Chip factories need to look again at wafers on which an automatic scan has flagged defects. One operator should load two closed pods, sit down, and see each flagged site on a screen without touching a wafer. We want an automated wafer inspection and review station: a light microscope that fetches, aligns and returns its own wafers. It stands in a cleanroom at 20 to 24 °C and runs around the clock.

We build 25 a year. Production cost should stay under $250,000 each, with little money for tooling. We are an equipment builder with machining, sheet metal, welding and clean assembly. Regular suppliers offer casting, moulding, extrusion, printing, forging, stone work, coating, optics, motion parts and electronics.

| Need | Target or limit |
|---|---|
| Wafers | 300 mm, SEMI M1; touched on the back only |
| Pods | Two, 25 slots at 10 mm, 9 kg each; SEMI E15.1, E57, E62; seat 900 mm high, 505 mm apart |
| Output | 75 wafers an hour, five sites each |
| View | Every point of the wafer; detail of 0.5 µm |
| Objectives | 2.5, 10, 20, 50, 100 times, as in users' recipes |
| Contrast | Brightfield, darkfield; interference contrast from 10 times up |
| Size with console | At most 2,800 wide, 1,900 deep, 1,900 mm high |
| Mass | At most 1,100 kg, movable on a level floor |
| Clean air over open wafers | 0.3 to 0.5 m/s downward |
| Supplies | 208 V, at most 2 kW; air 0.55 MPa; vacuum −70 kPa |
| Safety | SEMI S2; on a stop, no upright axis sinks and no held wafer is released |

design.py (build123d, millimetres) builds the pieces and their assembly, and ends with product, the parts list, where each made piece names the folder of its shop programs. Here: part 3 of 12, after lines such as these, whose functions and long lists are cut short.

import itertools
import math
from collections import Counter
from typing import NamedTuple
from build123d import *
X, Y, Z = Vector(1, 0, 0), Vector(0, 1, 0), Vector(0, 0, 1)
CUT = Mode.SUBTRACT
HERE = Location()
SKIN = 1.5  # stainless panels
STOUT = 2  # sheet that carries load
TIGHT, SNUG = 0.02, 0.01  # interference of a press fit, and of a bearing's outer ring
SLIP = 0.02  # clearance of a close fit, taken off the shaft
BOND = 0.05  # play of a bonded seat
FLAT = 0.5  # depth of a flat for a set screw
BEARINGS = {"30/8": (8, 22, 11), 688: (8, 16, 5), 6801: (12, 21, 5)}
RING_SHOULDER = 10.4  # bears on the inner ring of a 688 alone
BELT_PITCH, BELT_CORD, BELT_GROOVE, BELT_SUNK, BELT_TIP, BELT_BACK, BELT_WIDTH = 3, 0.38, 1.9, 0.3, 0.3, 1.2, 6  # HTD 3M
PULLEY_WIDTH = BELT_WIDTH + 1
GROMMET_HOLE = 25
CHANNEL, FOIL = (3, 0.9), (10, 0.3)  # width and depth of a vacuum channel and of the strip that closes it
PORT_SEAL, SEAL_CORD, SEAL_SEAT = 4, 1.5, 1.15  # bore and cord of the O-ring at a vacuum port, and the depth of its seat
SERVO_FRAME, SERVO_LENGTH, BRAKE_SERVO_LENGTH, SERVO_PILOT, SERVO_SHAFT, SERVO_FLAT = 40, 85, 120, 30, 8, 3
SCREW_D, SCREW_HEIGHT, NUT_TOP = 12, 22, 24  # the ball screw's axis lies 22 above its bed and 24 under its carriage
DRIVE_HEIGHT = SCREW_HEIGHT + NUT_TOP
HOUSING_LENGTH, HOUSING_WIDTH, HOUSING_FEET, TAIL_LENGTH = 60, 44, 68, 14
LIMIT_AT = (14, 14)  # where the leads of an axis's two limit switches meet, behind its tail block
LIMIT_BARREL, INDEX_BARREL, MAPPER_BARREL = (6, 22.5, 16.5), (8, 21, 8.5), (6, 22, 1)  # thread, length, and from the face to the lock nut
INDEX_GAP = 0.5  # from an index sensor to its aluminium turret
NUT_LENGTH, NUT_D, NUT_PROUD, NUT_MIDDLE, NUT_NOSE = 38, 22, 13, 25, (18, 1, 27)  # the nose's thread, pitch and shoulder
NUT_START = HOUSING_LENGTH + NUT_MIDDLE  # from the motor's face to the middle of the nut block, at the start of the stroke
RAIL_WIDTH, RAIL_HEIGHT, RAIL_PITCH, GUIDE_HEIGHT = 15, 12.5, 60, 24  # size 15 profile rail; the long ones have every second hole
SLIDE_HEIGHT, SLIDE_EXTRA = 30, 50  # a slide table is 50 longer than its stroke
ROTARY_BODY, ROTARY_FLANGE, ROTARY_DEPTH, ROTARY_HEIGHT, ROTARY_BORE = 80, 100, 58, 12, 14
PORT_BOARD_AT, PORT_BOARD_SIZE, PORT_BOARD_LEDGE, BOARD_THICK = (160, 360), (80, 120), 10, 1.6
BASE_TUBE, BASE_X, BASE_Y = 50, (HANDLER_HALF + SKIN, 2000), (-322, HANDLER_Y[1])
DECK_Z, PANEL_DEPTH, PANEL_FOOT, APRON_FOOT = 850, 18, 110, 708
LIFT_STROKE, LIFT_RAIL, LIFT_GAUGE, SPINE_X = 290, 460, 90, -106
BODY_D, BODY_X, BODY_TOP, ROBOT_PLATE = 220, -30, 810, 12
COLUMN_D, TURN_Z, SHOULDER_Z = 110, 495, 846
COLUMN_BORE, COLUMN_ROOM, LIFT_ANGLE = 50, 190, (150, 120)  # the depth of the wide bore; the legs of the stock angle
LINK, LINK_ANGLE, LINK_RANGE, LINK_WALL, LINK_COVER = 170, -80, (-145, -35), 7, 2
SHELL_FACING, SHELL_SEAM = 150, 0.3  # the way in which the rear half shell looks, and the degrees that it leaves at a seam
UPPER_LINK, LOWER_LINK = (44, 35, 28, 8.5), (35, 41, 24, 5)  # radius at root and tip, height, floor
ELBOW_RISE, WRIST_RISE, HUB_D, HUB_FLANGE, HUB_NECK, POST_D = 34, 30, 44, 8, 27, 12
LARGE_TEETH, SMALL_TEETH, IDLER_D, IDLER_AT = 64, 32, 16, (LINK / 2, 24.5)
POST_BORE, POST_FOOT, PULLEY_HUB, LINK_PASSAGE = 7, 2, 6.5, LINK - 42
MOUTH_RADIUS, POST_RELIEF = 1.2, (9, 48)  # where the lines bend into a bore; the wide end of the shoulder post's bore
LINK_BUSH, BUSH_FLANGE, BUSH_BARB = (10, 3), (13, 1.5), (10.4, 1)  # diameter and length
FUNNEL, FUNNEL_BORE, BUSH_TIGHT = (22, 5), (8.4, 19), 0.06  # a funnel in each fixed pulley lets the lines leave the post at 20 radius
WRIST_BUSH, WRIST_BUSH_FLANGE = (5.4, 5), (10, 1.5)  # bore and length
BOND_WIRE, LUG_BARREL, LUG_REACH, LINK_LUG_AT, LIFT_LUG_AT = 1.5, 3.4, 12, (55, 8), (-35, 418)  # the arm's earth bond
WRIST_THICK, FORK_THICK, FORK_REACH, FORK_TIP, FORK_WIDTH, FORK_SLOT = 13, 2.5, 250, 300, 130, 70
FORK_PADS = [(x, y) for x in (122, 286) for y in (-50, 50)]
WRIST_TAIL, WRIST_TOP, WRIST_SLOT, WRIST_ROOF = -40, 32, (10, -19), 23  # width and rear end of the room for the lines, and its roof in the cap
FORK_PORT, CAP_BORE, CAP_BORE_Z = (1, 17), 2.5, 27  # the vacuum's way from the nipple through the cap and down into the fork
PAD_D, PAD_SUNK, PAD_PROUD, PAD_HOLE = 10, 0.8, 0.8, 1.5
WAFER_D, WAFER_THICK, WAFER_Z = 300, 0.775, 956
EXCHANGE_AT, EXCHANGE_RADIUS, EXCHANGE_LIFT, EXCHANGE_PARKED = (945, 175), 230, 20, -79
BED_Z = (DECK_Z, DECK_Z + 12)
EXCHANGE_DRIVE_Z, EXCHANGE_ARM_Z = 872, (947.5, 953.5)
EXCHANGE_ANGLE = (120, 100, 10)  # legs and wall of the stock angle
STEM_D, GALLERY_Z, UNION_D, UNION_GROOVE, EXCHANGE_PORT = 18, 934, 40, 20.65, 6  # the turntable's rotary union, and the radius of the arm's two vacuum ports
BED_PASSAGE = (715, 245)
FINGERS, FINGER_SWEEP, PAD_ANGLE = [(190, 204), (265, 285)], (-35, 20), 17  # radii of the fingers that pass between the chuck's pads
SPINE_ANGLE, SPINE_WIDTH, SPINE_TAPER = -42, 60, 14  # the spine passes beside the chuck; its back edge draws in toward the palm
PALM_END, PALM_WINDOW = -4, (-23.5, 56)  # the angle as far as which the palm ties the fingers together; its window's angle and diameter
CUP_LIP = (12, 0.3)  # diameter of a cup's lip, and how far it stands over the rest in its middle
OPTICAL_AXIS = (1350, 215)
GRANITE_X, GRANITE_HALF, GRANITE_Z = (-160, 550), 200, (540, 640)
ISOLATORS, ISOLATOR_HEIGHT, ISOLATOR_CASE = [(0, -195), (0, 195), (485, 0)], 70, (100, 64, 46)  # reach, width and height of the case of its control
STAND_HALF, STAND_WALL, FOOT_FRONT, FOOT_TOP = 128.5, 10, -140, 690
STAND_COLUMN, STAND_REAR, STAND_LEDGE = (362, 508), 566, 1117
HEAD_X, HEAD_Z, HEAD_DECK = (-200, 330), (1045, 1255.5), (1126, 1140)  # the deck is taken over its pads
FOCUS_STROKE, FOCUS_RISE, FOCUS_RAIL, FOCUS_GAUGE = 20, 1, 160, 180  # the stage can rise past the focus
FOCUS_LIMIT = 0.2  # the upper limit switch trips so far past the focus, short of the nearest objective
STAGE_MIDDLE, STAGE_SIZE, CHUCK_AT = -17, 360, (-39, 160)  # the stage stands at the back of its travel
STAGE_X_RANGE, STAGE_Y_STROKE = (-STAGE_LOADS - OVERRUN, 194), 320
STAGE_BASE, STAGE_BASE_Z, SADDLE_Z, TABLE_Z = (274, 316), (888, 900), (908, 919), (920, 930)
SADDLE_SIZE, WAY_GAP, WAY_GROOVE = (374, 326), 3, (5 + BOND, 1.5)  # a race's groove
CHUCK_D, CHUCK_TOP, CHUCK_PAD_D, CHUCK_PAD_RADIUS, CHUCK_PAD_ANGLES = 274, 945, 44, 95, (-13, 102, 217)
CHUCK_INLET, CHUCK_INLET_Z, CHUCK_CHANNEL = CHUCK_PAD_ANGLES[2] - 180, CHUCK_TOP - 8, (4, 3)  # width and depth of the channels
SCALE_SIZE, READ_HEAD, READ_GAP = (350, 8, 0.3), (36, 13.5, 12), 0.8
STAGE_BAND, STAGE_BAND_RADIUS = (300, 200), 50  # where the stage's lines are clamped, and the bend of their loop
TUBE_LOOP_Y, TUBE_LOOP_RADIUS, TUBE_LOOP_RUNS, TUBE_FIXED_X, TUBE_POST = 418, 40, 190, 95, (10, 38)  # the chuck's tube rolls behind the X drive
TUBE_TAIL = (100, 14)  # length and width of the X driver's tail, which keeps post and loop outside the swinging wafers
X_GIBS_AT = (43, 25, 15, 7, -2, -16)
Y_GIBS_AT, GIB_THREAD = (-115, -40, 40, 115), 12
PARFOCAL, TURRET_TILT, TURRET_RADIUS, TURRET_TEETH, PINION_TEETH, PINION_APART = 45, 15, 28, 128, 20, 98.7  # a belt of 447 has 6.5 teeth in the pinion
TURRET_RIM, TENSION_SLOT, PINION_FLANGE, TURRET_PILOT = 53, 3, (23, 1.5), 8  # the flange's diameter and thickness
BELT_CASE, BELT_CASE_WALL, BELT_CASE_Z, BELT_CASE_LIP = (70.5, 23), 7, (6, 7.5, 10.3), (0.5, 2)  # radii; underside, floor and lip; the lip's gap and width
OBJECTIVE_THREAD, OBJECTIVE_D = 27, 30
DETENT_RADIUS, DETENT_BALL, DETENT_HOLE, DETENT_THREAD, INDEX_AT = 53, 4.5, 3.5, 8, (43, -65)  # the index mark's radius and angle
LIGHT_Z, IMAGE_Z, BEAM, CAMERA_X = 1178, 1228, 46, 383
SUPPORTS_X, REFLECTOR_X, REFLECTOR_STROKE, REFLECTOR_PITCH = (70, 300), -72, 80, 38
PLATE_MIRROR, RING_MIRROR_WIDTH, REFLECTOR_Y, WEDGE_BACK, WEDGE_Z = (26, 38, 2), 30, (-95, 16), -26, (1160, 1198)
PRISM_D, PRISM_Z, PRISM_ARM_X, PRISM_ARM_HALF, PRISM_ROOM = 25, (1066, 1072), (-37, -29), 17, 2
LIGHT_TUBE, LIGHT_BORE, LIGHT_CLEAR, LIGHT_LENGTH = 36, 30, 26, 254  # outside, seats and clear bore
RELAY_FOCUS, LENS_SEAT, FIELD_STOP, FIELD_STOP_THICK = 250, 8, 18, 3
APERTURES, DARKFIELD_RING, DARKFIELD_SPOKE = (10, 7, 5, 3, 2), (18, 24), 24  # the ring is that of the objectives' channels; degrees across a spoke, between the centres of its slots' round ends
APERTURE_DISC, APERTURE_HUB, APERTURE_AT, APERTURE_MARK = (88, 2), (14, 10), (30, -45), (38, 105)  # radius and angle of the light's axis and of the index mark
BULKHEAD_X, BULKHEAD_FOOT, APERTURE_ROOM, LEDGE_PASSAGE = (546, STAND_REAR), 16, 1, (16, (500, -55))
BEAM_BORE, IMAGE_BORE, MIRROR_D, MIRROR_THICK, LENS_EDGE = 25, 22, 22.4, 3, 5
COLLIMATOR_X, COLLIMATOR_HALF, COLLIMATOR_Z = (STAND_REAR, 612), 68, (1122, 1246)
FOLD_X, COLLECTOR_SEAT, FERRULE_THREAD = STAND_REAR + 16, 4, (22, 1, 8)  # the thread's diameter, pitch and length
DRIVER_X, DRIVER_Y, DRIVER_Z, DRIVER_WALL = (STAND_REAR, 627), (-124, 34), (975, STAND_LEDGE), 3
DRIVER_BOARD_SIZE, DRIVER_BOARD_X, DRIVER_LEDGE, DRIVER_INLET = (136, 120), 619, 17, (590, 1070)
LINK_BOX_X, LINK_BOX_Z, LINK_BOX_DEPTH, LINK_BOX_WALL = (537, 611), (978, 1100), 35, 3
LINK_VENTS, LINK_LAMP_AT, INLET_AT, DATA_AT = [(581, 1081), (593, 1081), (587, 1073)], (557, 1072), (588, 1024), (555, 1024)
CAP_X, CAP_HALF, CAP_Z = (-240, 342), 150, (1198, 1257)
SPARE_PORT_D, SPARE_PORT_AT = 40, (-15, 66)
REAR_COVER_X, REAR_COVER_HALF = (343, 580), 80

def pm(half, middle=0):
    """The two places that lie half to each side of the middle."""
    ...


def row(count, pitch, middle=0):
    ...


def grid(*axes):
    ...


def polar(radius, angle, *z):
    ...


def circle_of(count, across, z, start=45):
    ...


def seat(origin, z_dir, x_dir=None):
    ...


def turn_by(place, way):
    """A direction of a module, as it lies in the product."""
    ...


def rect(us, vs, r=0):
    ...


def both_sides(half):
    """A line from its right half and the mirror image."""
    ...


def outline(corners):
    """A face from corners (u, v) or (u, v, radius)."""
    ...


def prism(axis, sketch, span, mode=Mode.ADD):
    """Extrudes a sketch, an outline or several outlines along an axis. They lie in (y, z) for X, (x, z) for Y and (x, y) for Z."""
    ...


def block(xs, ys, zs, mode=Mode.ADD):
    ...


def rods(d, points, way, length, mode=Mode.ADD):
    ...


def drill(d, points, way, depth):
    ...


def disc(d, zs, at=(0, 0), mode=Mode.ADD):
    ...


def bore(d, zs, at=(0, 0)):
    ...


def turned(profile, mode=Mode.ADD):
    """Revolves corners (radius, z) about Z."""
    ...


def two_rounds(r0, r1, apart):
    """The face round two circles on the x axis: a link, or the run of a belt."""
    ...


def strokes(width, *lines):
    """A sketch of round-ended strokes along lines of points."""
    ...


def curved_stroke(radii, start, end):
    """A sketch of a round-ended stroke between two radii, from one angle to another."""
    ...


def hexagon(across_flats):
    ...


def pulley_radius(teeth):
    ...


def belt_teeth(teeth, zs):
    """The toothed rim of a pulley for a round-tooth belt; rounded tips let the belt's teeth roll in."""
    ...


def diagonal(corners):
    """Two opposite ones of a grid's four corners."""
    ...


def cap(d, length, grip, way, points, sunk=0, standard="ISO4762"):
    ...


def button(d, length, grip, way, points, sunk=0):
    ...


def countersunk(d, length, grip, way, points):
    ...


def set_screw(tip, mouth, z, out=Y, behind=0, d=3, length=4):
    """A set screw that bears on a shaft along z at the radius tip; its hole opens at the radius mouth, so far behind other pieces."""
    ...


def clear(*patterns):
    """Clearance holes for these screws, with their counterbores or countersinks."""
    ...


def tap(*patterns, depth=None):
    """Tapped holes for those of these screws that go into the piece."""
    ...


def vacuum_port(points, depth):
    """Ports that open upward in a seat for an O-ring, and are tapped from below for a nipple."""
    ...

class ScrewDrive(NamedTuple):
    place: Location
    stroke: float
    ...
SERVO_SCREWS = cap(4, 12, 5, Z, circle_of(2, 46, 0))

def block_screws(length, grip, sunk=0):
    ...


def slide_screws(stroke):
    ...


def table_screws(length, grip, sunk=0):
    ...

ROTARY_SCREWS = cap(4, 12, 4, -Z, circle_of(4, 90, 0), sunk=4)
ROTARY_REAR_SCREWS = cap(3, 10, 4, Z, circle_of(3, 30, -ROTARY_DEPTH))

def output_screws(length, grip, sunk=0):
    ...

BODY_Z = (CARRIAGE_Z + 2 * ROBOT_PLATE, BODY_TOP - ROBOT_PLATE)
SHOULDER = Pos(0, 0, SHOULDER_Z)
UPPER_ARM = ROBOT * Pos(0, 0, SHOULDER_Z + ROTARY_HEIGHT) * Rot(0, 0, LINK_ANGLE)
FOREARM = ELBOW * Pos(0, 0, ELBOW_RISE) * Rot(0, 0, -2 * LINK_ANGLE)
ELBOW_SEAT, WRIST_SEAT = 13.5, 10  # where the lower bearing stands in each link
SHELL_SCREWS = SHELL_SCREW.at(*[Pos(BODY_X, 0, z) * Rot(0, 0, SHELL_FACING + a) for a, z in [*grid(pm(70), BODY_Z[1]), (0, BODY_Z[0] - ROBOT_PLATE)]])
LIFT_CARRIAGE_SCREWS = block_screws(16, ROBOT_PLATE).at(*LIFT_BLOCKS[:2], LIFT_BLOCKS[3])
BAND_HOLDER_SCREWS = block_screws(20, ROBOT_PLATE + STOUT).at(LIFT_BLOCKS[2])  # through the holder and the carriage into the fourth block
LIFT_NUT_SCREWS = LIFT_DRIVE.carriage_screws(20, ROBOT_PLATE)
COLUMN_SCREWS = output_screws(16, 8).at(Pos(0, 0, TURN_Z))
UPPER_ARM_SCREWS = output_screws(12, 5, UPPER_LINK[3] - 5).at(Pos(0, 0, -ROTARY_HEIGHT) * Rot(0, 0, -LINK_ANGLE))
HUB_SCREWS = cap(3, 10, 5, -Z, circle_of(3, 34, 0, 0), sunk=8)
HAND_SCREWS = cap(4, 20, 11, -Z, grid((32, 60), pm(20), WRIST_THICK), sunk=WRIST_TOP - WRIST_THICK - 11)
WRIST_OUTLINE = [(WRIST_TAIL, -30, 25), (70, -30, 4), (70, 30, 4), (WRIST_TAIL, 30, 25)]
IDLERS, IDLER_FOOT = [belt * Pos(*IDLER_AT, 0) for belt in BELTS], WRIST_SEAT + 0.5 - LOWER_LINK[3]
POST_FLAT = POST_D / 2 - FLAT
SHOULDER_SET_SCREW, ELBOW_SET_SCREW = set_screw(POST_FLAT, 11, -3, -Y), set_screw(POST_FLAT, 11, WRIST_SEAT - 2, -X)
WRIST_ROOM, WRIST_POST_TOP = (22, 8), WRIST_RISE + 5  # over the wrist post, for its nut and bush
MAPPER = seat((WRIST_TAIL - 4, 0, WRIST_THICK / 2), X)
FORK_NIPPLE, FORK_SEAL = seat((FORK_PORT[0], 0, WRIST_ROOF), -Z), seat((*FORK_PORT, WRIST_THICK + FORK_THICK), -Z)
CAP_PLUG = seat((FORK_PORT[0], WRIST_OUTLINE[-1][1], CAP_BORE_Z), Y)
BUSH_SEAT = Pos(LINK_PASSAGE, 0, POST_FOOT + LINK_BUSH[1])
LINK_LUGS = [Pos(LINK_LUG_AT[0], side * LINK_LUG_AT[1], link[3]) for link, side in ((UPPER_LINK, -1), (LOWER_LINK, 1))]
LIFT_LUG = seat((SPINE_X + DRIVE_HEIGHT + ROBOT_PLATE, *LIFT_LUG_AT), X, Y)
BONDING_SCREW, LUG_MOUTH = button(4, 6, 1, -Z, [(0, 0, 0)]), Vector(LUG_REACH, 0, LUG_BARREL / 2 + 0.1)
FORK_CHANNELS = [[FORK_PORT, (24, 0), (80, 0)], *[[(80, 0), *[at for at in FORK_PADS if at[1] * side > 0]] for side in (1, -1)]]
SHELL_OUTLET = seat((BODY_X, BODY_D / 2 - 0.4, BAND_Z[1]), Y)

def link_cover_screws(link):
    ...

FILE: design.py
def make_robot_shell():
    """One of two rolled halves. The lines leave by the hole of that behind the spine; the other comes off sideways and lays the lift open."""
    with BuildPart() as shell:
        edge = Pos(BODY_X, 0, 0) * Rot(0, 0, SHELL_FACING - 90 + SHELL_SEAM) * Plane.XZ.location
        section = rect((BODY_D / 2 - SKIN, BODY_D / 2), (BODY_Z[0] - ROBOT_PLATE, BODY_TOP))
        revolve(edge * outline(section), Axis((BODY_X, 0, 0), Z), 180 - 2 * SHELL_SEAM)
        drill(GROMMET_HOLE, [(BODY_X, 0, SHELL_OUTLET.position.Z)], Y, BODY_D)
        clear(SHELL_SCREWS)
    return shell.part


def make_lift_carriage():
    with BuildPart() as carriage:
        back = SPINE_X + DRIVE_HEIGHT
        block((back, back + ROBOT_PLATE), pm(65), (TURN_Z - LIFT_ANGLE[0], TURN_Z))
        prism(Z, [(back, -65), (54, -65, 45), (54, 65, 45), (back, 65)], (TURN_Z - ROBOT_PLATE, TURN_Z))
        bore(ROTARY_BODY, (TURN_Z - ROBOT_PLATE, TURN_Z))
        clear(LIFT_CARRIAGE_SCREWS, BAND_HOLDER_SCREWS, LIFT_NUT_SCREWS)
        tap(ROTARY_SCREWS.at(Pos(0, 0, TURN_Z)))
        tap(BONDING_SCREW.at(LIFT_LUG), depth=ROBOT_PLATE)
    return carriage.part


def make_robot_column():
    with BuildPart() as column:
        foot = TURN_Z + ROTARY_HEIGHT
        disc(COLUMN_D, (foot, SHOULDER_Z))
        bore(ROTARY_BODY, (SHOULDER_Z - COLUMN_ROOM, SHOULDER_Z))
        bore(COLUMN_BORE, (foot + COLUMN_SCREWS.grip, SHOULDER_Z))
        bore(ROTARY_BORE, (foot, SHOULDER_Z))
        clear(COLUMN_SCREWS)
        tap(ROTARY_SCREWS.at(SHOULDER))
    return column.part


def make_shoulder_post():
    """Stands through the hollow actuator and keeps the shoulder pulley from turning."""
    with BuildPart() as post:
        foot = -ROTARY_DEPTH - ROTARY_REAR_SCREWS.grip
        disc(38, (foot, -ROTARY_DEPTH))
        shoulder, top = ROTARY_HEIGHT + ELBOW_SEAT - PULLEY_HUB, ROTARY_HEIGHT + ELBOW_SEAT + PULLEY_WIDTH - FUNNEL[1] - 0.2
        disc(ROTARY_BORE - 0.5, (-ROTARY_DEPTH, shoulder))
        disc(POST_D - SLIP, (shoulder, top))
        block(pm(4), (-POST_D, -POST_FLAT), (shoulder + 0.5, top), CUT)
        bore(POST_BORE, (foot, top))
        fillet(post.edges().filter_by(GeomType.CIRCLE).group_by(Axis.Z)[-1].sort_by(SortBy.RADIUS)[0], MOUTH_RADIUS)
        bore(POST_RELIEF[0], (foot, foot + POST_RELIEF[1]))
        clear(ROTARY_REAR_SCREWS)
    return post.part


def make_shoulder_pulley():
    with BuildPart() as pulley:
        belt_teeth(LARGE_TEETH, (0, PULLEY_WIDTH))
        disc(22, (-PULLEY_HUB, 0))
        bore(POST_D, (-PULLEY_HUB, PULLEY_WIDTH))
        drill(FUNNEL[0], [(0, 0, PULLEY_WIDTH)], -Z, FUNNEL[1])
        tap(SHOULDER_SET_SCREW)
    return pulley.part


def hollow_link(link, post_seat, idler, lug, passage):
    """An arm link: a trough with a boss for the next joint's post and a bay for the belt's idler. The lines dive through a bush in its floor and rise in the post."""
    root, tip, height, floor = link
    prism(Z, two_rounds(root, tip, LINK), (0, height))
    prism(Z, two_rounds(root - LINK_WALL, tip - LINK_WALL, LINK), (floor, height), CUT)
    disc(24, (floor, post_seat - 1), (LINK, 0))
    x, y, _ = idler.position
    bore(IDLER_D + 5, (floor, height), (x, y))
    bore(5, (0, height), (x, y))
    bore(POST_D + BOND, (0, height), (LINK, 0))
    bore(passage, (0, floor))
    bore(LINK_BUSH[0], (0, floor), (LINK_PASSAGE, 0))
    drill(BUSH_FLANGE[0] + 1, [BUSH_SEAT.position], Z, floor)
    bore(LINK_BUSH[0] + 1, (0, POST_FOOT + BUSH_BARB[1]), (LINK_PASSAGE, 0))
    prism(Z, strokes(POST_D + 1, grid((LINK_PASSAGE, LINK), 0)), (0, POST_FOOT), CUT)
    tap(link_cover_screws(link))
    tap(BONDING_SCREW.at(lug), depth=floor)


def make_upper_arm():
    with BuildPart() as link:
        hollow_link(UPPER_LINK, ELBOW_SEAT, UPPER_ARM.inverse() * IDLERS[0], LINK_LUGS[0], 24)
        clear(UPPER_ARM_SCREWS)
    return link.part


def make_forearm():
    with BuildPart() as link:
        hollow_link(LOWER_LINK, WRIST_SEAT, FOREARM.inverse() * IDLERS[1], LINK_LUGS[1], 18)
        clear(HUB_SCREWS)
    return link.part


def make_link_bush():
    """Its barb snaps through a link's floor; it keeps the tube and the wires off the metal."""
    with BuildPart() as bush:
        inside, shank, flange = POST_BORE / 2, LINK_BUSH[0] / 2, BUSH_FLANGE[0] / 2
        low, high = -LINK_BUSH[1], BUSH_FLANGE[1]
        barb = [(shank - 0.2, low), (BUSH_BARB[0] / 2, low + 0.7), (BUSH_BARB[0] / 2, low + BUSH_BARB[1]), (shank, low + BUSH_BARB[1])]
        turned([(inside, low, 1), *barb, (shank, 0), (flange, 0), (flange, high), (inside, high, MOUTH_RADIUS)])
    return bush.part


def make_line_funnel():
    """Pressed flush into a pulley."""
    with BuildPart() as funnel:
        r, depth, (throat, mouth) = (FUNNEL[0] + BUSH_TIGHT) / 2, FUNNEL[1], [d / 2 for d in FUNNEL_BORE]
        turned([(throat, -depth), (r, -depth), (r, 0), (mouth, 0, 1.5), (throat, 0.6 - depth)])
    return funnel.part


def make_wrist_bush():
    """Lines the mouth of the wrist post, in which the hand's tube and lead turn."""
    with BuildPart() as bush:
        inside, shank, flange, high = WRIST_BUSH[0] / 2, (POST_BORE + BUSH_TIGHT) / 2, WRIST_BUSH_FLANGE[0] / 2, WRIST_BUSH_FLANGE[1]
        turned([(inside, -WRIST_BUSH[1]), (shank, -WRIST_BUSH[1]), (shank, 0), (flange, 0), (flange, high), (inside, high, MOUTH_RADIUS)])
    return bush.part


def make_bonding_lug():
    """A ring terminal, whose serrated eye bites through the anodising; its barrel points along +x."""
    with BuildPart() as lug:
        prism(Z, two_rounds(4, LUG_BARREL / 2, 7), (0, BONDING_SCREW.grip))
        rods(LUG_BARREL, [LUG_MOUTH], -X, 7)
        clear(BONDING_SCREW)
    return lug.part


def make_link_cover(link):
    with BuildPart() as cover:
        zs = (link[2], link[2] + LINK_COVER)
        prism(Z, two_rounds(*link[:2], LINK), zs)
        bore(HUB_D + 1, zs, (LINK, 0))
        clear(link_cover_screws(link))
    return cover.part


def joint_post(bearing_seat, top):
    """A hollow post, bonded into its link with retaining compound as far as the collar."""
    r = POST_D / 2
    collar = [(r, bearing_seat - 1), (7.25, bearing_seat - 1), (7.25, bearing_seat), (r, bearing_seat)]
    mouths = [(POST_BORE / 2, z, MOUTH_RADIUS) for z in (top, POST_FOOT)]
    turned([(r - 0.3, POST_FOOT), (r, POST_FOOT + 0.8), *collar, (r, top - 0.6), (r - 0.6, top), *mouths])


def make_elbow_post():
    with BuildPart() as post:
        top = ELBOW_RISE + WRIST_SEAT + PULLEY_WIDTH - FUNNEL[1] - 0.2
        joint_post(ELBOW_SEAT, top)
        block((-POST_D, -POST_FLAT), pm(4), (top - PULLEY_WIDTH, top), CUT)
    return post.part


def make_wrist_post():
    with BuildPart() as post:
        joint_post(WRIST_SEAT, WRIST_POST_TOP)
    return post.part


def make_arm_belt():
    """The idler presses one run inward, and so takes up the slack. Drawn as its back"""
    def run(off):
        wheels = [(Vector(0, 0), pulley_radius(LARGE_TEETH) + off), (Vector(LINK, 0), pulley_radius(SMALL_TEETH) + off), (Vector(IDLER_AT), off - BELT_BACK - IDLER_D / 2)]
        spans = []
        for (a, ra), (b, rb) in itertools.pairwise(wheels + wheels[:1]):
            out = (b - a).normalized().rotate(Axis.Z, -math.degrees(math.acos((ra - rb) / (b - a).length)))
            spans.append(Edge.make_line(a + out * ra, b + out * rb))
        return Face(Wire(spans + [Edge.make_tangent_arc(a @ 1, a % 1, b @ 0) for a, b in itertools.pairwise(spans + spans[:1])]))

    with BuildPart() as belt:
        prism(Z, run(BELT_BACK), (0, BELT_WIDTH))
        prism(Z, run(0), (0, BELT_WIDTH), CUT)
    return belt.part


def make_idler_stud():
    with BuildPart() as stud:
        turned([(0, -IDLER_FOOT - 5), (2.5, -IDLER_FOOT - 5), (2.5, -IDLER_FOOT), (5, -IDLER_FOOT), (5, BELT_WIDTH + 1.5), (0, BELT_WIDTH + 1.5)])
        prism(Z, hexagon(3), (BELT_WIDTH - 2, BELT_WIDTH + 1.5), CUT)
    return stud.part


def make_idler_roller():
    with BuildPart() as roller:
        turned(rect((5.05, IDLER_D / 2 + 1.5), (-1.5, BELT_WIDTH + 1.5)))
        turned(rect((IDLER_D / 2, IDLER_D), (-0.5, BELT_WIDTH + 0.5)), CUT)
    return roller.part


def make_joint_hub(teeth, height):
    """A pulley on two bearings, hanging under the link that it turns."""
    with BuildPart() as hub:
        _, outside, width = BEARINGS[6801]
        belt_teeth(teeth, (-height, PULLEY_WIDTH - height))
        disc(HUB_NECK, (-height, 0))
        disc(HUB_D, (-HUB_FLANGE, 0))
        bore(outside - 2, (-height, 0))
        drill(outside - SNUG, grid(0, 0, (-height, -width)), Z, width)
        tap(HUB_SCREWS, depth=HUB_FLANGE)
    return hub.part

def make_elbow_pulley():
    with BuildPart() as pulley:
        belt_teeth(SMALL_TEETH, (WRIST_SEAT, WRIST_SEAT + PULLEY_WIDTH))
        disc(14.8, (0, WRIST_SEAT))  # holds the elbow's bearings down
        disc(22, (LOWER_LINK[3] + 0.5, WRIST_SEAT))
        bore(POST_D + SLIP, (0, WRIST_SEAT + PULLEY_WIDTH))
        drill(FUNNEL[0], [(0, 0, WRIST_SEAT + PULLEY_WIDTH)], -Z, FUNNEL[1])
        tap(ELBOW_SET_SCREW)
    return pulley.part


def wrist_slot():
    """Through block and fork into the cap: the mapper's lead arches in it, and dives into the post beside the tube."""
    prism(Z, strokes(WRIST_SLOT[0], grid((WRIST_SLOT[1], FORK_PORT[0]), 0)), (0, WRIST_ROOF), CUT)


def make_wrist_block():
    with BuildPart() as wrist:
        prism(Z, WRIST_OUTLINE, (0, WRIST_THICK))
        bore(WRIST_ROOM[0], (0, WRIST_ROOM[1]))
        wrist_slot()
        drill(MAPPER_BARREL[0], [MAPPER.position], X, MAPPER_BARREL[1] + 4)
        clear(HUB_SCREWS)
        tap(HAND_SCREWS)
    return wrist.part


def pad_seats(points, thickness):
    drill(PAD_D, points, -Z, PAD_SUNK)
    drill(PAD_HOLE, points, -Z, thickness)


def make_fork():
    with BuildPart() as fork:
        side, slot = FORK_WIDTH / 2, FORK_SLOT / 2
        half = [WRIST_OUTLINE[-1], (70, 30, 10), (100, side, 10), (FORK_TIP, side, 8), (FORK_TIP, slot, 8), (FORK_REACH - 45, slot, 34)]
        prism(Z, [(x, -y, r) for x, y, r in half] + half[::-1], (0, FORK_THICK))
        prism(Z, rect((115, 180), pm(slot), 18), (0, FORK_THICK), CUT)
        pad_seats([(*at, FORK_THICK) for at in FORK_PADS], FORK_THICK)
        for width, depth in (CHANNEL, FOIL):
            prism(Z, strokes(width, *FORK_CHANNELS), (0, depth), CUT)
        bore(PAD_HOLE, (0, FORK_THICK), FORK_PORT)
        wrist_slot()
        clear(HAND_SCREWS.at(Pos(0, 0, -WRIST_THICK)))
    return fork.part


def make_fork_strip():
    """Bonded flush into the fork's underside, it closes the channels to the pads."""
    with BuildPart() as strip:
        prism(Z, strokes(FOIL[0] - 0.3, *FORK_CHANNELS), (0, FOIL[1]))
    return strip.part


def make_wrist_cap():
    """Clamps the fork, and leads the vacuum to it from the nipple in its roof by a plugged cross bore."""
    with BuildPart() as clamp:
        prism(Z, WRIST_OUTLINE, (WRIST_THICK + FORK_THICK, WRIST_TOP))
        chamfer(clamp.edges().group_by(Axis.Z)[-1], 2)
        wrist_slot()
        drill(PORT_SEAL + 2 * SEAL_CORD + 0.2, [FORK_SEAL.position], Z, SEAL_SEAT)
        bore(2, (WRIST_THICK, CAP_BORE_Z), FORK_PORT)
        drill(CAP_BORE, [CAP_PLUG.position], -Y, CAP_PLUG.position.Y)
        for port in (FORK_NIPPLE, CAP_PLUG):
            drill(3, [port.position], turn_by(port, -Z), 6)
        clear(HAND_SCREWS)
    return clamp.part


def make_wafer_pad():
    with BuildPart() as pad:
        disc(PAD_D - 0.06, (-PAD_SUNK, PAD_PROUD))
        bore(PAD_D - 2, (PAD_PROUD - 0.4, PAD_PROUD))
        bore(PAD_HOLE, (-PAD_SUNK, PAD_PROUD))
    return pad.part


# ======================================================================================================================
# Prealigner and exchange arm. Datum: each one's axis, on the floor
# ======================================================================================================================
EXCHANGE = Pos(*EXCHANGE_AT, 0)
EXCHANGE_ARM = EXCHANGE * Rot(0, 0, EXCHANGE_PARKED)
EXCHANGE_DRIVE = Pos(0, 0, EXCHANGE_DRIVE_Z)
EXCHANGE_SLIDE = seat((0, 95, 812), -Y, Z)
ALIGNER = EXCHANGE * Pos(-EXCHANGE_RADIUS, 0, 0)
ALIGNER_SERVO = Pos(0, 0, 915)
EDGE_SENSOR = ALIGNER * Rot(0, 0, 240)
EXCHANGE_PADS = [polar(sum(finger) / 2, end + a, EXCHANGE_ARM_Z[1]) for end in (0, 180) for finger in FINGERS for a in pm(PAD_ANGLE)]

TRANSFER_BEARER = 1060
TRANSFER_BED_SCREWS = cap(6, 16, 7.5, -Z, [(BASE_X[0] + BASE_TUBE / 2 + 8, 140, DECK_Z - STOUT), *grid(TRANSFER_BEARER, (0, 280), DECK_Z - STOUT)], sunk=6.5)  # on three points
TRANSFER_JACKS = cap(6, 12, 0, -Z, [(p.X, p.Y - 18, BED_Z[1]) for p, _ in TRANSFER_BED_SCREWS.spots], standard="ISO4026")  # set the bed parallel to fork and chuck
ALIGNER_SCREWS = cap(5, 16, 6, -Z, circle_of(3, 92, BED_Z[1], 30))
SENSOR_POST_SCREWS = cap(5, 16, 6, Z, grid((240, 256), 0, BED_Z[1]), sunk=6)
EDGE_CAMERA_SCREWS = cap(3, 16, 10, -Z, grid((124, 182), 0, 920), sunk=4)
EDGE_LIGHT_SCREWS = cap(3, 16, 10, Z, grid((124, 182), 0, 1000), sunk=4)
HANGER_SCREWS = cap(5, 16, 6, -Z, grid(pm(15), EXCHANGE_SLIDE.position.Y + 9, BED_Z[0]), sunk=6)
EXCHANGE_BRACKET_SCREWS = table_screws(16, EXCHANGE_ANGLE[2]).at(EXCHANGE_SLIDE)
EXCHANGE_HUB_SCREWS = output_screws(16, 8, 60).at(Rot(0, 0, -EXCHANGE_PARKED) * EXCHANGE_DRIVE)
EXCHANGE_ARM_SCREWS = countersunk(4, 12, EXCHANGE_ARM_Z[1] - EXCHANGE_ARM_Z[0], -Z, circle_of(4, 38, EXCHANGE_ARM_Z[0], -EXCHANGE_PARKED))
EXCHANGE_PORTS = circle_of(2, 2 * EXCHANGE_PORT, EXCHANGE_ARM_Z[0], SPINE_ANGLE)
EXCHANGE_HUB_ROOF = 8
UNION_INLET = seat((0, UNION_D / 2, GALLERY_Z), Y)
TURNTABLE_SET_SCREW = set_screw(SERVO_FLAT, STEM_D / 2, ALIGNER_SERVO.position.Z + 7.5, X, behind=30, d=2.5, length=6)


def make_transfer_bed():
    with BuildPart() as bed:
        x, y = EXCHANGE_AT
        prism(Z, rect((538, TRANSFER_BEARER + 15), (-60, 300), 10), BED_Z)
        bore(64, BED_Z, (x - EXCHANGE_RADIUS, y))
        bore(14, BED_Z, BED_PASSAGE)
        prism(Z, rect(pm(58, x), (y - 58, y + EXCHANGE_SLIDE.position.Y), 10), BED_Z, CUT)
        clear(TRANSFER_BED_SCREWS, SENSOR_POST_SCREWS.at(EDGE_SENSOR), HANGER_SCREWS.at(EXCHANGE))
        tap(ALIGNER_SCREWS.at(ALIGNER), TRANSFER_JACKS)
    return bed.part


def make_prealigner_housing():
    """Carries the servo. Its neck is the rotary union: a gallery between two seals on the turntable's stem."""
    with BuildPart() as housing:
        foot, face, top, neck = BED_Z[1], ALIGNER_SERVO.position.Z, GALLERY_Z + 7, STEM_D / 2 + 0.15
        outside = [(53, foot), (53, foot + 6), (39, foot + 6), (39, face + 13, 2), (UNION_D / 2, face + 13), (UNION_D / 2, top, 1)]
        turned([*outside, (neck, top), (neck, face + 11), (SERVO_PILOT / 2, face + 11), (SERVO_PILOT / 2, face), (32, face), (32, foot)])
        for z in row(3, 4, GALLERY_Z):
            bore(UNION_GROOVE, pm(1, z))
        drill(3, [UNION_INLET.position], -Y, UNION_D / 2)
        drill(4.5, [(0, 0, TURNTABLE_SET_SCREW.spots[0][0].Z)], X, 40)  # lets the set screw and its key in
        clear(ALIGNER_SCREWS)
        tap(SERVO_SCREWS.at(ALIGNER_SERVO))
    return housing.part


def make_turntable():
    with BuildPart() as table:
        foot, r, grooves, riser = ALIGNER_SERVO.position.Z + 3.5, STEM_D / 2, (WAFER_Z - 0.5, WAFER_Z), 6.5
        turned([(0, foot), (r - 0.6, foot), (r, foot + 1.5), (r, WAFER_Z - 12), (25, WAFER_Z - 5), (25, WAFER_Z), (0, WAFER_Z)])
        bore(SERVO_SHAFT, (foot, foot + 23))
        for ring in (12, 21):
            turned(rect(pm(1, ring), grooves), CUT)
        block(pm(21), pm(1.25), grooves, CUT)
        bore(2, (GALLERY_Z - 1, WAFER_Z), (-riser, 0))
        drill(1.5, [(-r, 0, GALLERY_Z)], X, r - riser)
        tap(TURNTABLE_SET_SCREW)
    return table.part


def make_sensor_post():
    """Stands clear of the swinging wafer and reaches over and under its edge."""
    with BuildPart() as post:
        prism(Y, [(232, BED_Z[1]), (264, BED_Z[1]), (264, 1014, 8), (116, 1014), (116, 1000), (232, 1000, 6), (232, 920, 6), (116, 920), (116, 906), (232, 906, 6)], pm(8))
        tap(SENSOR_POST_SCREWS)
        tap(EDGE_CAMERA_SCREWS, EDGE_LIGHT_SCREWS, depth=14)
    return post.part


def make_edge_head(screws):
    with BuildPart() as head:
        foot, way = screws.spots[0]
        block((118, 188), pm(9), (foot.Z, foot.Z - 14 * way.Z))
        block(pm(14, WAFER_D / 2), pm(1.5), (foot.Z - 13 * way.Z, foot.Z - 14 * way.Z), CUT)
        clear(screws)
    return head.part


def make_exchange_hanger():
    with BuildPart() as hanger:
        face = EXCHANGE_SLIDE.position.Y
        block(pm(34), (face, face + 16), (774, BED_Z[0]))
        tap(HANGER_SCREWS, slide_screws(EXCHANGE_LIFT).at(EXCHANGE_SLIDE))
    return hanger.part


def make_exchange_bracket():
    with BuildPart() as bracket:
        back, zs = EXCHANGE_SLIDE.position.Y - SLIDE_HEIGHT, (EXCHANGE_DRIVE_Z - EXCHANGE_ANGLE[2], EXCHANGE_DRIVE_Z)
        prism(Z, both_sides([(52, -52, 45), (52, back)]), zs)
        block(pm(52), (back - EXCHANGE_ANGLE[2], back), (zs[1] - EXCHANGE_ANGLE[1], zs[0]))
        bore(ROTARY_BODY, zs)
        clear(EXCHANGE_BRACKET_SCREWS)
        tap(ROTARY_SCREWS.at(EXCHANGE_DRIVE))
    return bracket.part


def make_exchange_hub():
    with BuildPart() as hub:
        foot, top = EXCHANGE_DRIVE_Z + ROTARY_HEIGHT, EXCHANGE_ARM_Z[0]
        disc(52, (foot, top))
        bore(22, (foot, top - EXCHANGE_HUB_ROOF))
        vacuum_port(EXCHANGE_PORTS, EXCHANGE_HUB_ROOF)
        clear(EXCHANGE_HUB_SCREWS)
        tap(EXCHANGE_ARM_SCREWS)
    return hub.part


def exchange_channels(width):
    """The way of the vacuum to one end of the arm: along the spine, across the palm, and round both fingers to their cups."""
    inner, outer = [sum(finger) / 2 for finger in FINGERS]
    with BuildSketch(mode=Mode.PRIVATE) as plan:
        add(strokes(width, [polar(EXCHANGE_PORT, SPINE_ANGLE), polar(inner, FINGER_SWEEP[0] - 3), polar(outer, FINGER_SWEEP[0])]))
        for radius, start in ((inner, FINGER_SWEEP[0] - 3), (outer, FINGER_SWEEP[0])):
            add(curved_stroke(pm(width / 2, radius), start, PAD_ANGLE))
    return plan.sketch


def make_exchange_arm():
    """A broad spine with a palm and two curved fingers at each end, which swing in under the wafers."""
    with BuildPart() as arm:
        (inside, inner), (outer, outside), half = *FINGERS, SPINE_WIDTH / 2
        end = [(0, -half), (EXCHANGE_RADIUS, SPINE_TAPER - half), (EXCHANGE_RADIUS, half)]
        with BuildSketch() as plan:
            add(Rot(0, 0, SPINE_ANGLE) * outline([*end, *[(-u, -v) for u, v in end]]))
            for turn in (0, 180):
                add(curved_stroke((inside, outside), FINGER_SWEEP[0] + turn, PALM_END + turn))
                add(curved_stroke((inner, outer), PALM_END + turn, FINGER_SWEEP[1] + turn), mode=CUT)
                for finger in FINGERS:
                    add(curved_stroke(finger, PALM_END + turn, FINGER_SWEEP[1] + turn))
                with Locations(polar((inside + outside) / 2, PALM_WINDOW[0] + turn)):
                    Circle(PALM_WINDOW[1] / 2, mode=CUT)
        prism(Z, plan.sketch, EXCHANGE_ARM_Z)
        low, high = EXCHANGE_ARM_Z
        pad_seats(EXCHANGE_PADS, high - low)
        for (width, depth), half_turn in itertools.product((CHANNEL, FOIL), (0, 180)):
            prism(Z, Rot(0, 0, half_turn) * exchange_channels(width), (low, low + depth), CUT)
        clear(EXCHANGE_ARM_SCREWS)
    return arm.part


def make_wafer_cup():
    """Its soft lip seals on a wafer that lies a little askew, and the vacuum draws this down on the rest in its middle."""
    with BuildPart() as cup:
        hole, foot, lip, top = PAD_HOLE / 2, PAD_D / 2 - 0.03, CUP_LIP[0] / 2, PAD_PROUD + CUP_LIP[1]
        turned([(hole, -PAD_SUNK), (foot, -PAD_SUNK), (foot, 0), (4.5, 0), (lip, top), (lip - 0.5, top), (3.9, 0), (3, 0), (3, PAD_PROUD), (hole, PAD_PROUD)])
        block(pm(3.2), pm(0.4), (PAD_PROUD / 2, PAD_PROUD), CUT)
    return cup.part


def make_exchange_strip():
    with BuildPart() as strip:
        prism(Z, exchange_channels(FOIL[0] - 0.3), (EXCHANGE_ARM_Z[0], EXCHANGE_ARM_Z[0] + FOIL[1]))
        drill(CHANNEL[0], EXCHANGE_PORTS[:1], Z, FOIL[1])
    return strip.part


# ======================================================================================================================
# Microscope. Datum: the optical axis, on the floor
# ======================================================================================================================
SCOPE = Pos(*OPTICAL_AXIS, 0)
ISOLATOR_SEATS = [Pos(*at, GRANITE_Z[0] - ISOLATOR_HEIGHT) * Rot(0, 0, turn) for at, turn in zip(ISOLATORS, (0, 0, 180))]
INSERTS, INSERT_HOLE, INSERT_GROOVES = grid((-40, 300), pm(100), GRANITE_Z[1]), (22, 35), (12, 22)
KNEE_BACK = STAND_COLUMN[0] - GUIDE_HEIGHT
FOCUS_DRIVE = ScrewDrive(seat((KNEE_BACK + NUT_TOP, 0, 895 + FOCUS_RISE), -Z, -Y), FOCUS_STROKE, FOCUS_RISE, 2, warning=FOCUS_RISE - FOCUS_LIMIT)
FOCUS_RAILS = [seat((STAND_COLUMN[0], y, 800), -X, Z) for y in pm(FOCUS_GAUGE / 2)]
FOCUS_ROOM = rect(pm(HOUSING_FEET / 2 + 2), (738, 1028), 8)
FOCUS_BLOCKS = [seat((STAND_COLUMN[0], y, z), -X, Z) for y in pm(FOCUS_GAUGE / 2) for z in (765, 855)]
STAGE = Pos(STAGE_MIDDLE, 0, 0)
SADDLE = Pos(STAGE_MIDDLE, CHUCK_AT[1], 0)
TABLE = Pos(*CHUCK_AT, 0)
Y_STRIP_Z, Y_STRIP_X = (892, SADDLE_Z[0]), (STAGE_BASE[0] / 2 + WAY_GAP, 170)
X_STRIP_Z, X_STRIP_Y = (SADDLE_Z[0] + 0.5, TABLE_Z[0]), (SADDLE_SIZE[1] / 2 + WAY_GAP, STAGE_SIZE / 2)
Y_WAY_Z, X_WAY_Z = 895.5, 914
HALF_TURNS = [HERE, Rot(0, 0, 180)]
Y_BEAM_X, Y_BEAM_Z = 145, (Y_STRIP_Z[0] - DRIVE_HEIGHT - 12, Y_STRIP_Z[0] - DRIVE_HEIGHT)
Y_DRIVE = ScrewDrive(seat((Y_BEAM_X, CHUCK_AT[1] + NUT_START, Y_BEAM_Z[1] + SCREW_HEIGHT), -Y, X), STAGE_Y_STROKE, 0, 5)
X_DRIVE = ScrewDrive(seat((250, 380, SADDLE_Z[0] + SCREW_HEIGHT), -X, -Y), STAGE_X_RANGE[1] - STAGE_X_RANGE[0], STAGE_X_RANGE[1], 5)
X_NUT = (X_DRIVE.nut * Pos(0, NUT_TOP, NUT_MIDDLE)).position
Y_WAYS = [half * seat((STAGE_BASE[0] / 2, 0, Y_WAY_Z), X, Y) for half in HALF_TURNS]
X_WAYS = [half * seat((0, SADDLE_SIZE[1] / 2, X_WAY_Z), Y, X) for half in HALF_TURNS]
CHUCK_PADS = [polar(CHUCK_PAD_RADIUS, a, CHUCK_TOP) for a in CHUCK_PAD_ANGLES]
CHUCK_MOUTH = seat(polar(CHUCK_D / 2, CHUCK_INLET, CHUCK_INLET_Z), polar(1, CHUCK_INLET, 0))
CHUCK_RISER = polar(CHUCK_D / 2 - 12, CHUCK_INLET)
CHUCK_CHANNELS = [[CHUCK_RISER, CHUCK_PADS[2][:2]], *[[(0, 0), at[:2]] for at in CHUCK_PADS[:2]]]
KNEE_FRONT, KNEE_HALF, KNEE_GAP, KNEE_COVER_Z = STAGE_MIDDLE - 130, 152, pm(HOUSING_FEET / 2 + 2, Y_BEAM_X), (882, 885)
SCALES = [TABLE * seat((0, X_STRIP_Y[1], X_WAY_Z + 0.5), Y, X), SADDLE * seat((-Y_STRIP_X[0] - READ_HEAD[2] / 2, 0, Y_STRIP_Z[0]), -Z, Y)]
X_READ_HEAD = SADDLE * Pos(CHUCK_AT[0] + sum(STAGE_X_RANGE) / 2 - STAGE_MIDDLE, X_STRIP_Y[1] + SCALE_SIZE[2] + READ_GAP, SADDLE_Z[0])
Y_READ_HEAD = seat((STAGE_MIDDLE - Y_STRIP_X[0], 0, Y_STRIP_Z[0] - SCALE_SIZE[2] - READ_GAP), -X, Y)
STAGE_CLAMP = Pos(*STAGE_BAND, KNEE_COVER_Z[1]) * Rot(0, 0, 90)
X_SHELF_Z = (SADDLE_Z[0] - 6, SADDLE_Z[0])
SADDLE_CLAMP = seat((STAGE_BAND[0] - 2 * STAGE_BAND_RADIUS, X_DRIVE.place.position.Y - 15, X_SHELF_Z[0]), -Z, Y)
FOCUS_PASSAGES = [(28, 1000), (-LIMIT_AT[0], 746)]  # y and z of the holes for the servo's cable and the limit switch's lead
SHOULDER_HEIGHT = WAFER_Z + WAFER_THICK + PARFOCAL
TURRET = Pos(0, 0, SHOULDER_HEIGHT) * Rot(0, -TURRET_TILT, 0) * Pos(TURRET_RADIUS, 0, 0)
OBJECTIVES = [Rot(0, 0, 72 * k) * Pos(-TURRET_RADIUS, 0, 0) * Rot(0, TURRET_TILT, 0) for k in range(5)]
OBJECTIVE_SEAT = [(OBJECTIVE_D + 1, 0), (OBJECTIVE_THREAD, 7), (DARKFIELD_RING[1], 30)]  # spot face, thread and light path: diameter and depth
TURRET_TOP, CARRIER_Z = 20, (21, 29)
PINION = Pos(PINION_APART, 0, 0)
PINION_Z = pm(PULLEY_WIDTH / 2, TURRET_TOP - 5)
TURRET_SPACER = (BEARINGS[688][0] + 0.1, RING_SHOULDER)  # bore and diameter
CARRIER_BOSS = TURRET * Pos(0, 0, TURRET_TOP)  # the upper inner ring bears on it
DETENT = Pos(0, DETENT_RADIUS, TURRET_TOP + math.sqrt(DETENT_BALL**2 - DETENT_HOLE**2) / 2)
INDEX_SENSOR = Pos(polar(*INDEX_AT, TURRET_TOP + INDEX_GAP))
TURRET_MOTOR = TURRET * PINION * Pos(0, 0, CARRIER_Z[1])
SPUR = Vector(polar(1, 135, 0))  # the way of the image from the splitter to the spare port
SPLITTER = seat((sum(SPARE_PORT_AT), 0, IMAGE_Z), SPUR - X, Z.cross(SPUR - X))
MIRRORS = [seat((0, 0, IMAGE_Z), X, -Z), seat((CAMERA_X, 0, IMAGE_Z), -X, Z), seat((FOLD_X, 0, LIGHT_Z), -X, Y), seat((*SPARE_PORT_AT, IMAGE_Z), -SPUR, Z)]  # z along the bore, x toward the opening at its side
SPUR_END, SPLITTER_FLOOR = MIRRORS[3] * Pos(0, 0, -BEAM / 2), IMAGE_Z + PLATE_MIRROR[1] / 2
COLLECTOR, FERRULE = seat((STAND_REAR + COLLECTOR_SEAT, 0, LIGHT_Z), -X), seat((FOLD_X, COLLIMATOR_HALF, LIGHT_Z), Y)
DRIVER_BOARD = seat((DRIVER_BOARD_X - BOARD_THICK, sum(DRIVER_Y) / 2, sum(DRIVER_Z) / 2), X, Y)  # its parts look at the stand
DRIVER_GROMMET = seat((DRIVER_INLET[0], DRIVER_Y[0], DRIVER_INLET[1]), -Y)
LIGHT_TUBES = [seat((x, 0, LIGHT_Z), X) for x in (SUPPORTS_X[1] - FIELD_STOP_THICK - LIGHT_LENGTH, SUPPORTS_X[1])]
RELAY_LENSES, FIELD_STOP_SEAT = [at * seat((0, 0, LENS_SEAT), -Z) for at in LIGHT_TUBES], LIGHT_TUBES[0] * Pos(0, 0, LIGHT_LENGTH)
RECESS_X = SUPPORTS_X[1] + LIGHT_LENGTH  # the floor of the bulkhead's recess
APERTURE_TURRET = seat((RECESS_X + APERTURE_ROOM, 0, LIGHT_Z), X, Y) * Pos(-Vector(polar(*APERTURE_AT)))
APERTURE_MOTOR = APERTURE_TURRET * seat((0, 0, BULKHEAD_X[0] - APERTURE_TURRET.position.X), -Z, -X)
APERTURE_INDEX = APERTURE_TURRET * seat(polar(*APERTURE_MARK, -INDEX_GAP), -Z)
MOTOR_CASES = [TURRET_MOTOR, APERTURE_MOTOR * Rot(0, 0, -APERTURE_AT[1])]
REFLECTOR_SLIDE = seat((REFLECTOR_X, -REFLECTOR_PITCH, HEAD_DECK[1]), Z, Y)  # it stands at the start of its stroke
REFLECTOR_TABLE = HEAD_DECK[1] + SLIDE_HEIGHT
REFLECTORS = [seat((0, -k * REFLECTOR_PITCH, LIGHT_Z), X - Z, Y) for k in range(3)]  # brightfield, darkfield, interference contrast
PRISM = Pos(0, REFLECTORS[2].position.Y, PRISM_Z[0])
PRISM_ARM_Y = pm(PRISM_ARM_HALF, PRISM.position.Y)
DECK_SLOT = rect((PRISM_ARM_X[0] - 3, PRISM_ARM_X[1] + 3), (PRISM_ARM_Y[0] - 3, PRISM_ARM_Y[1] + REFLECTOR_STROKE + 3), 4)
PRISM_SLOT_X, PRISM_SLOT_Z = (PRISM_ARM_X[0], PRISM_ARM_HALF + PRISM_ROOM), (PRISM_Z[0] - PRISM_ROOM, PRISM_Z[1] + PRISM_ROOM)
SUPPORTS = [Pos(x, 0, 0) for x in SUPPORTS_X]
COVER_Y = -STAND_HALF - SKIN
BEAM_Z = pm(BEAM / 2, IMAGE_Z)
IMAGE_LENS, CAMERA_LENS = seat((0, 0, BEAM_Z[0] + LENS_EDGE + 1), -Z), seat((CAMERA_X, 0, BEAM_Z[1] + 5.5), -Z)
CAMERA = Pos(CAMERA_X, 0, 1305) * Rot(0, 0, 8)
PORT_RING, STOP_KNOB = seat((484, COVER_Y, 1052), -Y, X), seat((521, COVER_Y, 944), -Y, X)
SIDE_PLUG = seat((390, -REAR_COVER_HALF, 1222), -Y, X)
SPARE_PORT = Pos(*SPARE_PORT_AT, CAP_Z[1])
LINK_FACE = COVER_Y - LINK_BOX_DEPTH
LINK_LAMP, SUPPLY_INLET, DATA_CONNECTOR = [seat((x, LINK_FACE, z), -Y, X) for x, z in (LINK_LAMP_AT, INLET_AT, DATA_AT)]

ISOLATOR_SCREWS = cap(6, 16, 6, -Z, circle_of(2, 127, 0))
GRANITE_BOLTS = cap(10, 70, 55, -Z, [(*at, GRANITE_Z[0]) for at in ISOLATORS], sunk=45)
STAND_BOLTS = cap(10, 70, FOOT_TOP - GRANITE_Z[1], -Z, INSERTS)
KNEE_SCREWS = block_screws(20, 15).at(*FOCUS_BLOCKS)
KNEE_NUT_SCREWS = FOCUS_DRIVE.carriage_screws(20, 12)
KNEE_COVER_SCREWS = countersunk(4, 12, 3, -Z, [(280, -144, KNEE_COVER_Z[0]), *grid((240, 320), 144, KNEE_COVER_Z[0])])
STAGE_BASE_SCREWS = cap(6, 16, 5.5, -Z, [*grid(pm(115.5), (-139, -25), STAGE_BASE_Z[0]), (0, 139, STAGE_BASE_Z[0])], sunk=6.5)
Y_BEAM_SCREWS = cap(5, 16, 6, -Z, grid(pm(26, Y_BEAM_X), pm(144), Y_BEAM_Z[0]), sunk=6)
Y_NUT_SCREWS = Y_DRIVE.carriage_screws(16, 8, 8).at(SADDLE.inverse())
SADDLE_SCREWS = cap(4, 16, 6.5, -Z, grid(pm(152), row(3, 135), SADDLE_Z[0]), sunk=4.5)
X_SHELF_SCREWS = countersunk(4, 12, 6, Z, [*grid(pm(100), 150, SADDLE_Z[0]), (0, 120, SADDLE_Z[0])])
X_STRIP_SCREWS = cap(4, 12, 7, Z, grid(pm(165) + pm(60), sum(X_STRIP_Y) / 2 + 1, TABLE_Z[0]), sunk=4.5)
X_GIBS = cap(3, 12, 12 - (X_STRIP_Y[1] - X_STRIP_Y[0] - WAY_GROOVE[1]), -Y, grid(X_GIBS_AT, X_STRIP_Y[1], X_WAY_Z), 1, "ISO4026")
Y_GIBS = cap(3, GIB_THREAD, 0, -X, grid(Y_STRIP_X[0] + WAY_GROOVE[1] + GIB_THREAD, Y_GIBS_AT, Y_WAY_Z), Y_STRIP_X[1] - Y_STRIP_X[0] - WAY_GROOVE[1] - GIB_THREAD, "ISO4026")
X_DRIVER_SCREWS = cap(4, 16, 8, -Y, grid(pm(30, X_NUT.X), CHUCK_AT[1] + STAGE_SIZE / 2, sum(TABLE_Z) / 2))
X_NUT_SCREWS = countersunk(4, 12, 4, -Y, grid(0, NUT_TOP, pm(6, NUT_MIDDLE))).at(X_DRIVE.nut)
TUBE_POST_SEAT = Pos(X_NUT.X + TUBE_TAIL[0], TUBE_LOOP_Y, X_NUT.Z + X_NUT_SCREWS.grip)
TUBE_LOOP_Z, TUBE_PASSAGE = (X_SHELF_Z[1], X_SHELF_Z[1] + 2 * TUBE_LOOP_RADIUS), (X_NUT.X + 18, X_NUT.Z - 2.5)
TUBE_POST_SCREW = countersunk(4, 12, X_NUT_SCREWS.grip, Z, [(0, 0, 0)])
CHUCK_SCREWS = cap(4, 16, 8, -Z, circle_of(3, CHUCK_D - 20, TABLE_Z[1], -2))
READ_HEAD_SCREWS = cap(3, 10, 5, -Z, grid(pm(12), 7, 0), sunk=7)
PINION_SET_SCREW = set_screw(2 - FLAT, pulley_radius(PINION_TEETH), sum(PINION_Z) / 2)
BELT_CASE_SCREWS = cap(4, 20, CARRIER_Z[0] - BELT_CASE_Z[0], Z, grid(0, pm(BELT_CASE[0] - BELT_CASE_WALL / 2), CARRIER_Z[0]) + [(PINION_APART + BELT_CASE[1] - BELT_CASE_WALL / 2, 0, CARRIER_Z[0])])
CARRIER_SCREWS = cap(5, 16, 8, -Z, [(-18, 22, HEAD_DECK[0]), *grid(38, pm(22), HEAD_DECK[0])], sunk=6)  # three points, clear of the reflector carrier
TURRET_SCREWS = cap(4, 40, TURRET_TOP + TURRET_PILOT + 2, Z, [(0, 0, TURRET_TOP + TURRET_PILOT)])
TURRET_MOTOR_SCREWS = button(3, 8, 3, -Z, grid(0, pm(16), 0))
REFLECTOR_SCREWS = table_screws(12, 6)._replace(spots=diagonal(table_screws(12, 6).spots)).at(REFLECTOR_SLIDE)
PRISM_ARM_SCREWS = cap(4, 12, REFLECTOR_SCREWS.grip, -Z, grid(sum(PRISM_ARM_X) / 2, pm(11, PRISM.position.Y), REFLECTOR_TABLE))
PRISM_SET_SCREW = set_screw(PRISM_D / 2 - SLIP, PRISM_ARM_HALF, (PRISM_Z[1] - PRISM_Z[0]) / 2, -Y)  # it looks at the hatch
APERTURE_SET_SCREW = set_screw(2 - FLAT, APERTURE_HUB[0] / 2, 6, behind=52)
SUPPORT_SCREWS = cap(5, 16, 8, -Z, grid(0, pm(42), HEAD_DECK[1]))
LIGHT_SET_SCREW = set_screw(LIGHT_TUBE / 2, 28, LIGHT_Z, length=12).at(Pos(4, 0, 0))
BEAM_SCREW, BEAM_HOLES = (3, 16, 9), grid(SUPPORTS_X, pm(18.5), BEAM_Z[0])  # both supports are tapped alike
BEAM_SCREWS = cap(*BEAM_SCREW, -Z, diagonal(BEAM_HOLES), sunk=37)
MIRROR_SCREW = cap(3, 10, 4, Z, [(0, 18, -BEAM / 2)])
BULKHEAD_SCREWS = cap(5, 16, 8, -Z, grid(BULKHEAD_X[0] - BULKHEAD_FOOT / 2, pm(66), STAND_LEDGE))

LAMP_HOUSE_SCREWS = button(4, 30, BULKHEAD_X[1] - BULKHEAD_X[0], X, diagonal(grid(STAND_REAR, pm(48), pm(35, LIGHT_Z))))
SIDE_COVER_SCREWS = button(6, 10, SKIN, Y, [(x, -STAND_HALF, z) for x, z in ((-47, 1183), (157, 1074), (364, 1071), (427, 1065))])
FAR_COVER_SCREWS = SIDE_COVER_SCREWS._replace(spots=[SIDE_COVER_SCREWS.mirrored(Y).spots[k] for k in (4, 5, 7)])
HEAD_CAP_SCREWS = button(4, 8, SKIN, -Z, grid((-150, 280), pm(STAND_HALF - STAND_WALL / 2), HEAD_Z[1]))
